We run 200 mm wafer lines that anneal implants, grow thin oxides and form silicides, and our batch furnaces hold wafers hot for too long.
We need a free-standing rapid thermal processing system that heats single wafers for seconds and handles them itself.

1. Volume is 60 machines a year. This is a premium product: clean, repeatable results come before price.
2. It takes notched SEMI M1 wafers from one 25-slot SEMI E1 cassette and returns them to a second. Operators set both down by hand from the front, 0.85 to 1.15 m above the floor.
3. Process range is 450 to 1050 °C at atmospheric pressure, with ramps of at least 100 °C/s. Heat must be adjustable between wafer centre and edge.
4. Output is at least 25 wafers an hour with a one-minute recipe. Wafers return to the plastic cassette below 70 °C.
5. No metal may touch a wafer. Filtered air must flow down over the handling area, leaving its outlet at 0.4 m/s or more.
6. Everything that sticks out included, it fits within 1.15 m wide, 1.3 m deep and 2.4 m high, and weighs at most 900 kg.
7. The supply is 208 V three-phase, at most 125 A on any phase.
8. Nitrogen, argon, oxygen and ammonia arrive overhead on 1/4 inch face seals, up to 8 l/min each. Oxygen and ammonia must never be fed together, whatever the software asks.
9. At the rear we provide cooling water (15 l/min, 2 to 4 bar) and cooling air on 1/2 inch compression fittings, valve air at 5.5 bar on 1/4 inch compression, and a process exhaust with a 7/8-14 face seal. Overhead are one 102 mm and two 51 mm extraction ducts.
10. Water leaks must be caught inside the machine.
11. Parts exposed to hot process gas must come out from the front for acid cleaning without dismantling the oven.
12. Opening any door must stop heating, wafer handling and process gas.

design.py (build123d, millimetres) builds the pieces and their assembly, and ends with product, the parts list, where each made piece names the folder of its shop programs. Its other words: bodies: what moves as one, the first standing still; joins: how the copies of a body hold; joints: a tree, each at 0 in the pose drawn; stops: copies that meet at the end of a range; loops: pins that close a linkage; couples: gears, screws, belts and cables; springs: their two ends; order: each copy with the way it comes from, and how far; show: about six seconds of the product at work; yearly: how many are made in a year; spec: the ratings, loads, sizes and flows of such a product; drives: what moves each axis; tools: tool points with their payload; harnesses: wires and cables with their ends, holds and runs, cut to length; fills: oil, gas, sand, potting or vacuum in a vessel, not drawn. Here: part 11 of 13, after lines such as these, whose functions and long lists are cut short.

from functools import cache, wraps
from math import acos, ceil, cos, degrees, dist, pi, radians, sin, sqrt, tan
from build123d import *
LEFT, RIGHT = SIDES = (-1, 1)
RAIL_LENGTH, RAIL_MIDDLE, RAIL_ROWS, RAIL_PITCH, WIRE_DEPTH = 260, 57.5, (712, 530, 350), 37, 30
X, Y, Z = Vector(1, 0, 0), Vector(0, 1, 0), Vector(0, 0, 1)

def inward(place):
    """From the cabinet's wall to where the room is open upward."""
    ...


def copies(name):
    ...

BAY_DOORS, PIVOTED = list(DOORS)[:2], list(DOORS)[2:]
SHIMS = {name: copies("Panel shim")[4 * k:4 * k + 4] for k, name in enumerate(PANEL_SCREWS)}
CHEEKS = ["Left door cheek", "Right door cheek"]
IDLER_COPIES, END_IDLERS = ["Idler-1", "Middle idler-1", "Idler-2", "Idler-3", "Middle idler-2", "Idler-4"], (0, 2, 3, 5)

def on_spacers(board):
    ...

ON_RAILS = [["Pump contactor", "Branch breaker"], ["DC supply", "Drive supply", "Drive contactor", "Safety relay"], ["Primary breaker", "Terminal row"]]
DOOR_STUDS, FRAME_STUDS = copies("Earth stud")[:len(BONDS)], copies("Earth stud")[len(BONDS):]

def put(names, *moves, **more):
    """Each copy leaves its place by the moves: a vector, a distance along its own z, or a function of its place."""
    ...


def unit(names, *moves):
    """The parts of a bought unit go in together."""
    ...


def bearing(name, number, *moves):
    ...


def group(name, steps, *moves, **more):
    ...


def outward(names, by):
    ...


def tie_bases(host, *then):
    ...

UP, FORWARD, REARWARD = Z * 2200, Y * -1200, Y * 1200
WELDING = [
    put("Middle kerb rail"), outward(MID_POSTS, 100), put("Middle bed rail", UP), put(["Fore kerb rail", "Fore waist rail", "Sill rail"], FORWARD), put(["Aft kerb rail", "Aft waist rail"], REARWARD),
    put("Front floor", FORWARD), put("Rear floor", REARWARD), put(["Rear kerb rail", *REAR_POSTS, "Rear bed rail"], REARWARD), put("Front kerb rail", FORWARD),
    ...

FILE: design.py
DOOR_STEPS = [
    put("Oven door"), outward("Door pin", 40), outward(["Door crank", "Door link"], 40), put("Door shaft", X * 420), put(copies("Cross pin")[:2], Z * -30),
    group("left cheek", [put(CHEEKS[0]), bearing("Door", 1, X * 20), put("Pivot pin-1", X * 30)], X * -40),
    group("right cheek", [put(CHEEKS[1]), bearing("Door", 2, X * -20), put("Pivot pin-2", X * -30)], X * 70), put("Door lever", X * 30), put("Cross pin-3", 30), put("Lamp guard", 60),
    unit(["Cylinder barrel", "Cylinder rod"], Y * 60), put("Clevis pin", X * 30), put("Cylinder bracket", Z * -60), put("Pivot pin-3", X * 40)]


def idlers(numbers, way):
    return [step for k in numbers for step in group(f"idler {k}", [put(IDLER_COPIES[k - 1]), bearing("Idler", k, 15)], way) + put(f"Idler pin-{k}", way)]


ARM_STEPS = [
    put("Upper arm"), bearing("Arm", 3, 30), put(["Elbow spacer", "Reach stop pin"], 30), bearing("Arm", 4, 30), idlers((1, 2, 3), Z * -30),
    group("forearm", [put("Forearm"), put("Elbow shaft", -40)], Z * 40), put("Elbow gear", -30),  # the shaft's top stands on an anvil in the open forearm, so the press loads no ball
    put([*copies("Arm pin")[:2], "Upper arm cover"], -30), put("Elbow post", -60), bearing("Arm", 5, 30), put(["Post gear", *copies("Arm pin")[2:], "Wrist spring"], 30),
    group("wrist", [put("Wrist gear"), put(["Wrist shaft", "Spring pin"], -40)], Z * 40), idlers((4, 5, 6), Z * 30),  # the wrist is wound up before the last idler goes in
    group("forearm cover", [put("Forearm cover"), bearing("Arm", 6, -20)], Z * 30), put("Blade holder", 30)]
CARRIAGE_STEPS = [
    put("Column"),
    group("swing tube", [put("Swing tube"), bearing("Swing", 2, 40), put(["Sun gear", "Hub set screw-2"], 20), group("reach shaft", [put("Reach shaft"), bearing("Arm", 2, 30)], Z * 420), bearing("Arm", 1, -40)], Z * 420),
    bearing("Swing", 1, -70),  # each bearing is pressed by its inner ring only
    group("carriage", [put("Carriage"), put(["Carriage back", "Tie mount-4", "Swing buffer"], 40), unit(["Lift rail", "Lift block"], Y * 40), unit(["Ball screw", "Ball nut"], 300), unit(["Swing motor", "Swing motor shaft"], -320), put("Swing pinion", -40), put("Pinion set screw", 40)], Z * -400),
    group("swing wheel", [put("Swing wheel"), put("Swing stop pin", 30)], Z * -280), put("Hub set screw-1", 60), put("Bridge post", -60),
    group("reach drive", [put("Motor bridge"), unit(["Reach motor", "Reach motor shaft"], -40), put("Coupling-2", 50)], Z * -280)]
ROBOT_STEPS = [
    put("Robot spine"), put("Lift buffer", 30), group("lift", CARRIAGE_STEPS, Y * -200),
    group("robot base", [put("Motor bell-1"), unit(["Lift motor", "Lift motor shaft"], -40), put(["Coupling-1", "Robot base"], 50), bearing("Screw", 1, 20)], Z * -60), put("Tie rod", Y * -60),
    group("robot flange", [put("Robot flange"), put("Column wiper", 20), bearing("Screw", 2, -20)], Z * 100), put("Robot shell", -720), group("arm", ARM_STEPS, Z * 60), put("Locking bush", 20)]
GASKETS = copies("Face seal gasket")
GAS_STEPS = [
    put("Gas box"), put(["Gas duct", "Gas box rim"], 40), put("Gas box foot", X * 40),
    group("gas sticks", [put("Gas manifold"), put(["Weld plug-5", *copies("Face seal stub")[:-1], *GASKETS[12:-1], "Relief valve"], 30),
                         put(["Gas valve", *GASKETS[:4], "Flow controller", *GASKETS[4:8], "Gas filter", *GASKETS[8:12], "Gas inlet"], Z * 40)], X * -250),
    put(["Pilot valves", "Gas box grommet", "Draught switch"], 40), tie_bases("Gas box"), group("gas line", [put("Gas pipe"), put("Gas connector", X * -20), put(["Face seal stub-6", "Feedthrough"], 20)], X * 40),
    put([GASKETS[-1], "Tube switch"], 30)]
PANEL_STEPS = [
    put("Bulkhead"), put([FRAME_STUDS[0], "Cableway grommet", "Earth bar", *copies("Earth bolt")[:3], "Main breaker", "Line filter", "Contactor", "DIN rail", "Cable duct", "Riser duct"], 160),
    put(["Servo drive", *copies("Tie mount")[:3], *on_spacers("Interlock board"), *on_spacers("Gas board")], 160), unit(["Fan case", "Fan wheel"], 60),
    put(copies("End clamp")[::2], X * (RAIL_LENGTH - 9), 160), put(copies("End clamp")[1::2], lambda place: X * (RAIL_MIDDLE + RAIL_LENGTH / 2 + 6 - place.position.X), 160), put(["Fuse holder", *sum(ON_RAILS, [])], 160),
    put(["Cable duct lid", "Riser duct lid"], 100)]
TANK_STEPS = [put("Tank shell"), put([*copies("Tank socket")[:2], "Tank lid"], 40), put("Tank floor", -40), put(["Filler cap", "Dip pipe", "Flow switch", "Hose fitting-4", "Hose elbow-1"], 330)]
STATUS_STEPS = [put("Status face"), put(["Red sign", "Green sign"], -30), put(["Red tower lamp", "Green tower lamp"], 30), put("Status bezel", -40)]
STEPS = [
    group("frame", WELDING), put(["Foot nut", "Levelling foot"], -100), put(copies("Door switch")[:-1], 40), tie_bases("Fore waist rail", inward),
    *[group(name.lower(), [put(name), put(SHIMS[name], 20)], X * 40) for name in ("Right low panel", "Right top panel")],
    group("power plate", PANEL_STEPS, Y * 160, UP), tie_bases("Aft waist rail", inward),
    group("drip tray", [put("Drip tray"), put(["Standpipe", "Drip tray end", "Tank socket-3", "Hose fitting-5"], 40)], Z * 680, Y * -22, UP), group("tank", TANK_STEPS, UP), unit(["Drain cock", "Drain cock plug"], 12, X * -200),
    group("pump", [put("Water pump"), put(["Hose elbow-2", "Hose fitting-1"], 30)], Z * 40, X * 15, Y * -8, UP),
    group("water plate", [put("Partition"), put("Pump shield", X * -40), put(["Heat exchanger", "Water filter", *copies("Hose elbow")[2:4], *copies("Hose fitting")[1:3], "Water fitting-1", "Water fitting-2"], 130)], UP),
    put("Leak switch", 200, inward), tie_bases("Front floor"), put(["Transformer", "Bus computer"], UP), put("Interface computer", Z * 15, FORWARD),
    group("port panel", [put("Port panel"), put(SHIMS["Port panel"], 20), put("Console sockets", -30)], X * 40), put("Cable plug", 20),
    group("fascia", [put("Fascia"), put(["Stop guard-1", "Stop button-1", "Key switch", "Pilot lamp", "Card holder"], 100), put(["Stop button nut-1", "Drive bracket"], Y * 60), put("Diskette drive", 160)], Y * -200),
    *[group(name.lower(), [put(name), put(copies("Liner boss")[8 + 6 * k:14 + 6 * k], -40), put([f"Magnet block-{k + 1}", f"Door magnet-{7 + k}"], X * SIDES[k] * -40)], X * SIDES[k] * 60) for k, name in enumerate(BAY_DOORS)],
    unit(["Hinge frame half", "Hinge door half"], 30), unit(["Left hinge frame half", "Left hinge door half"], 30),
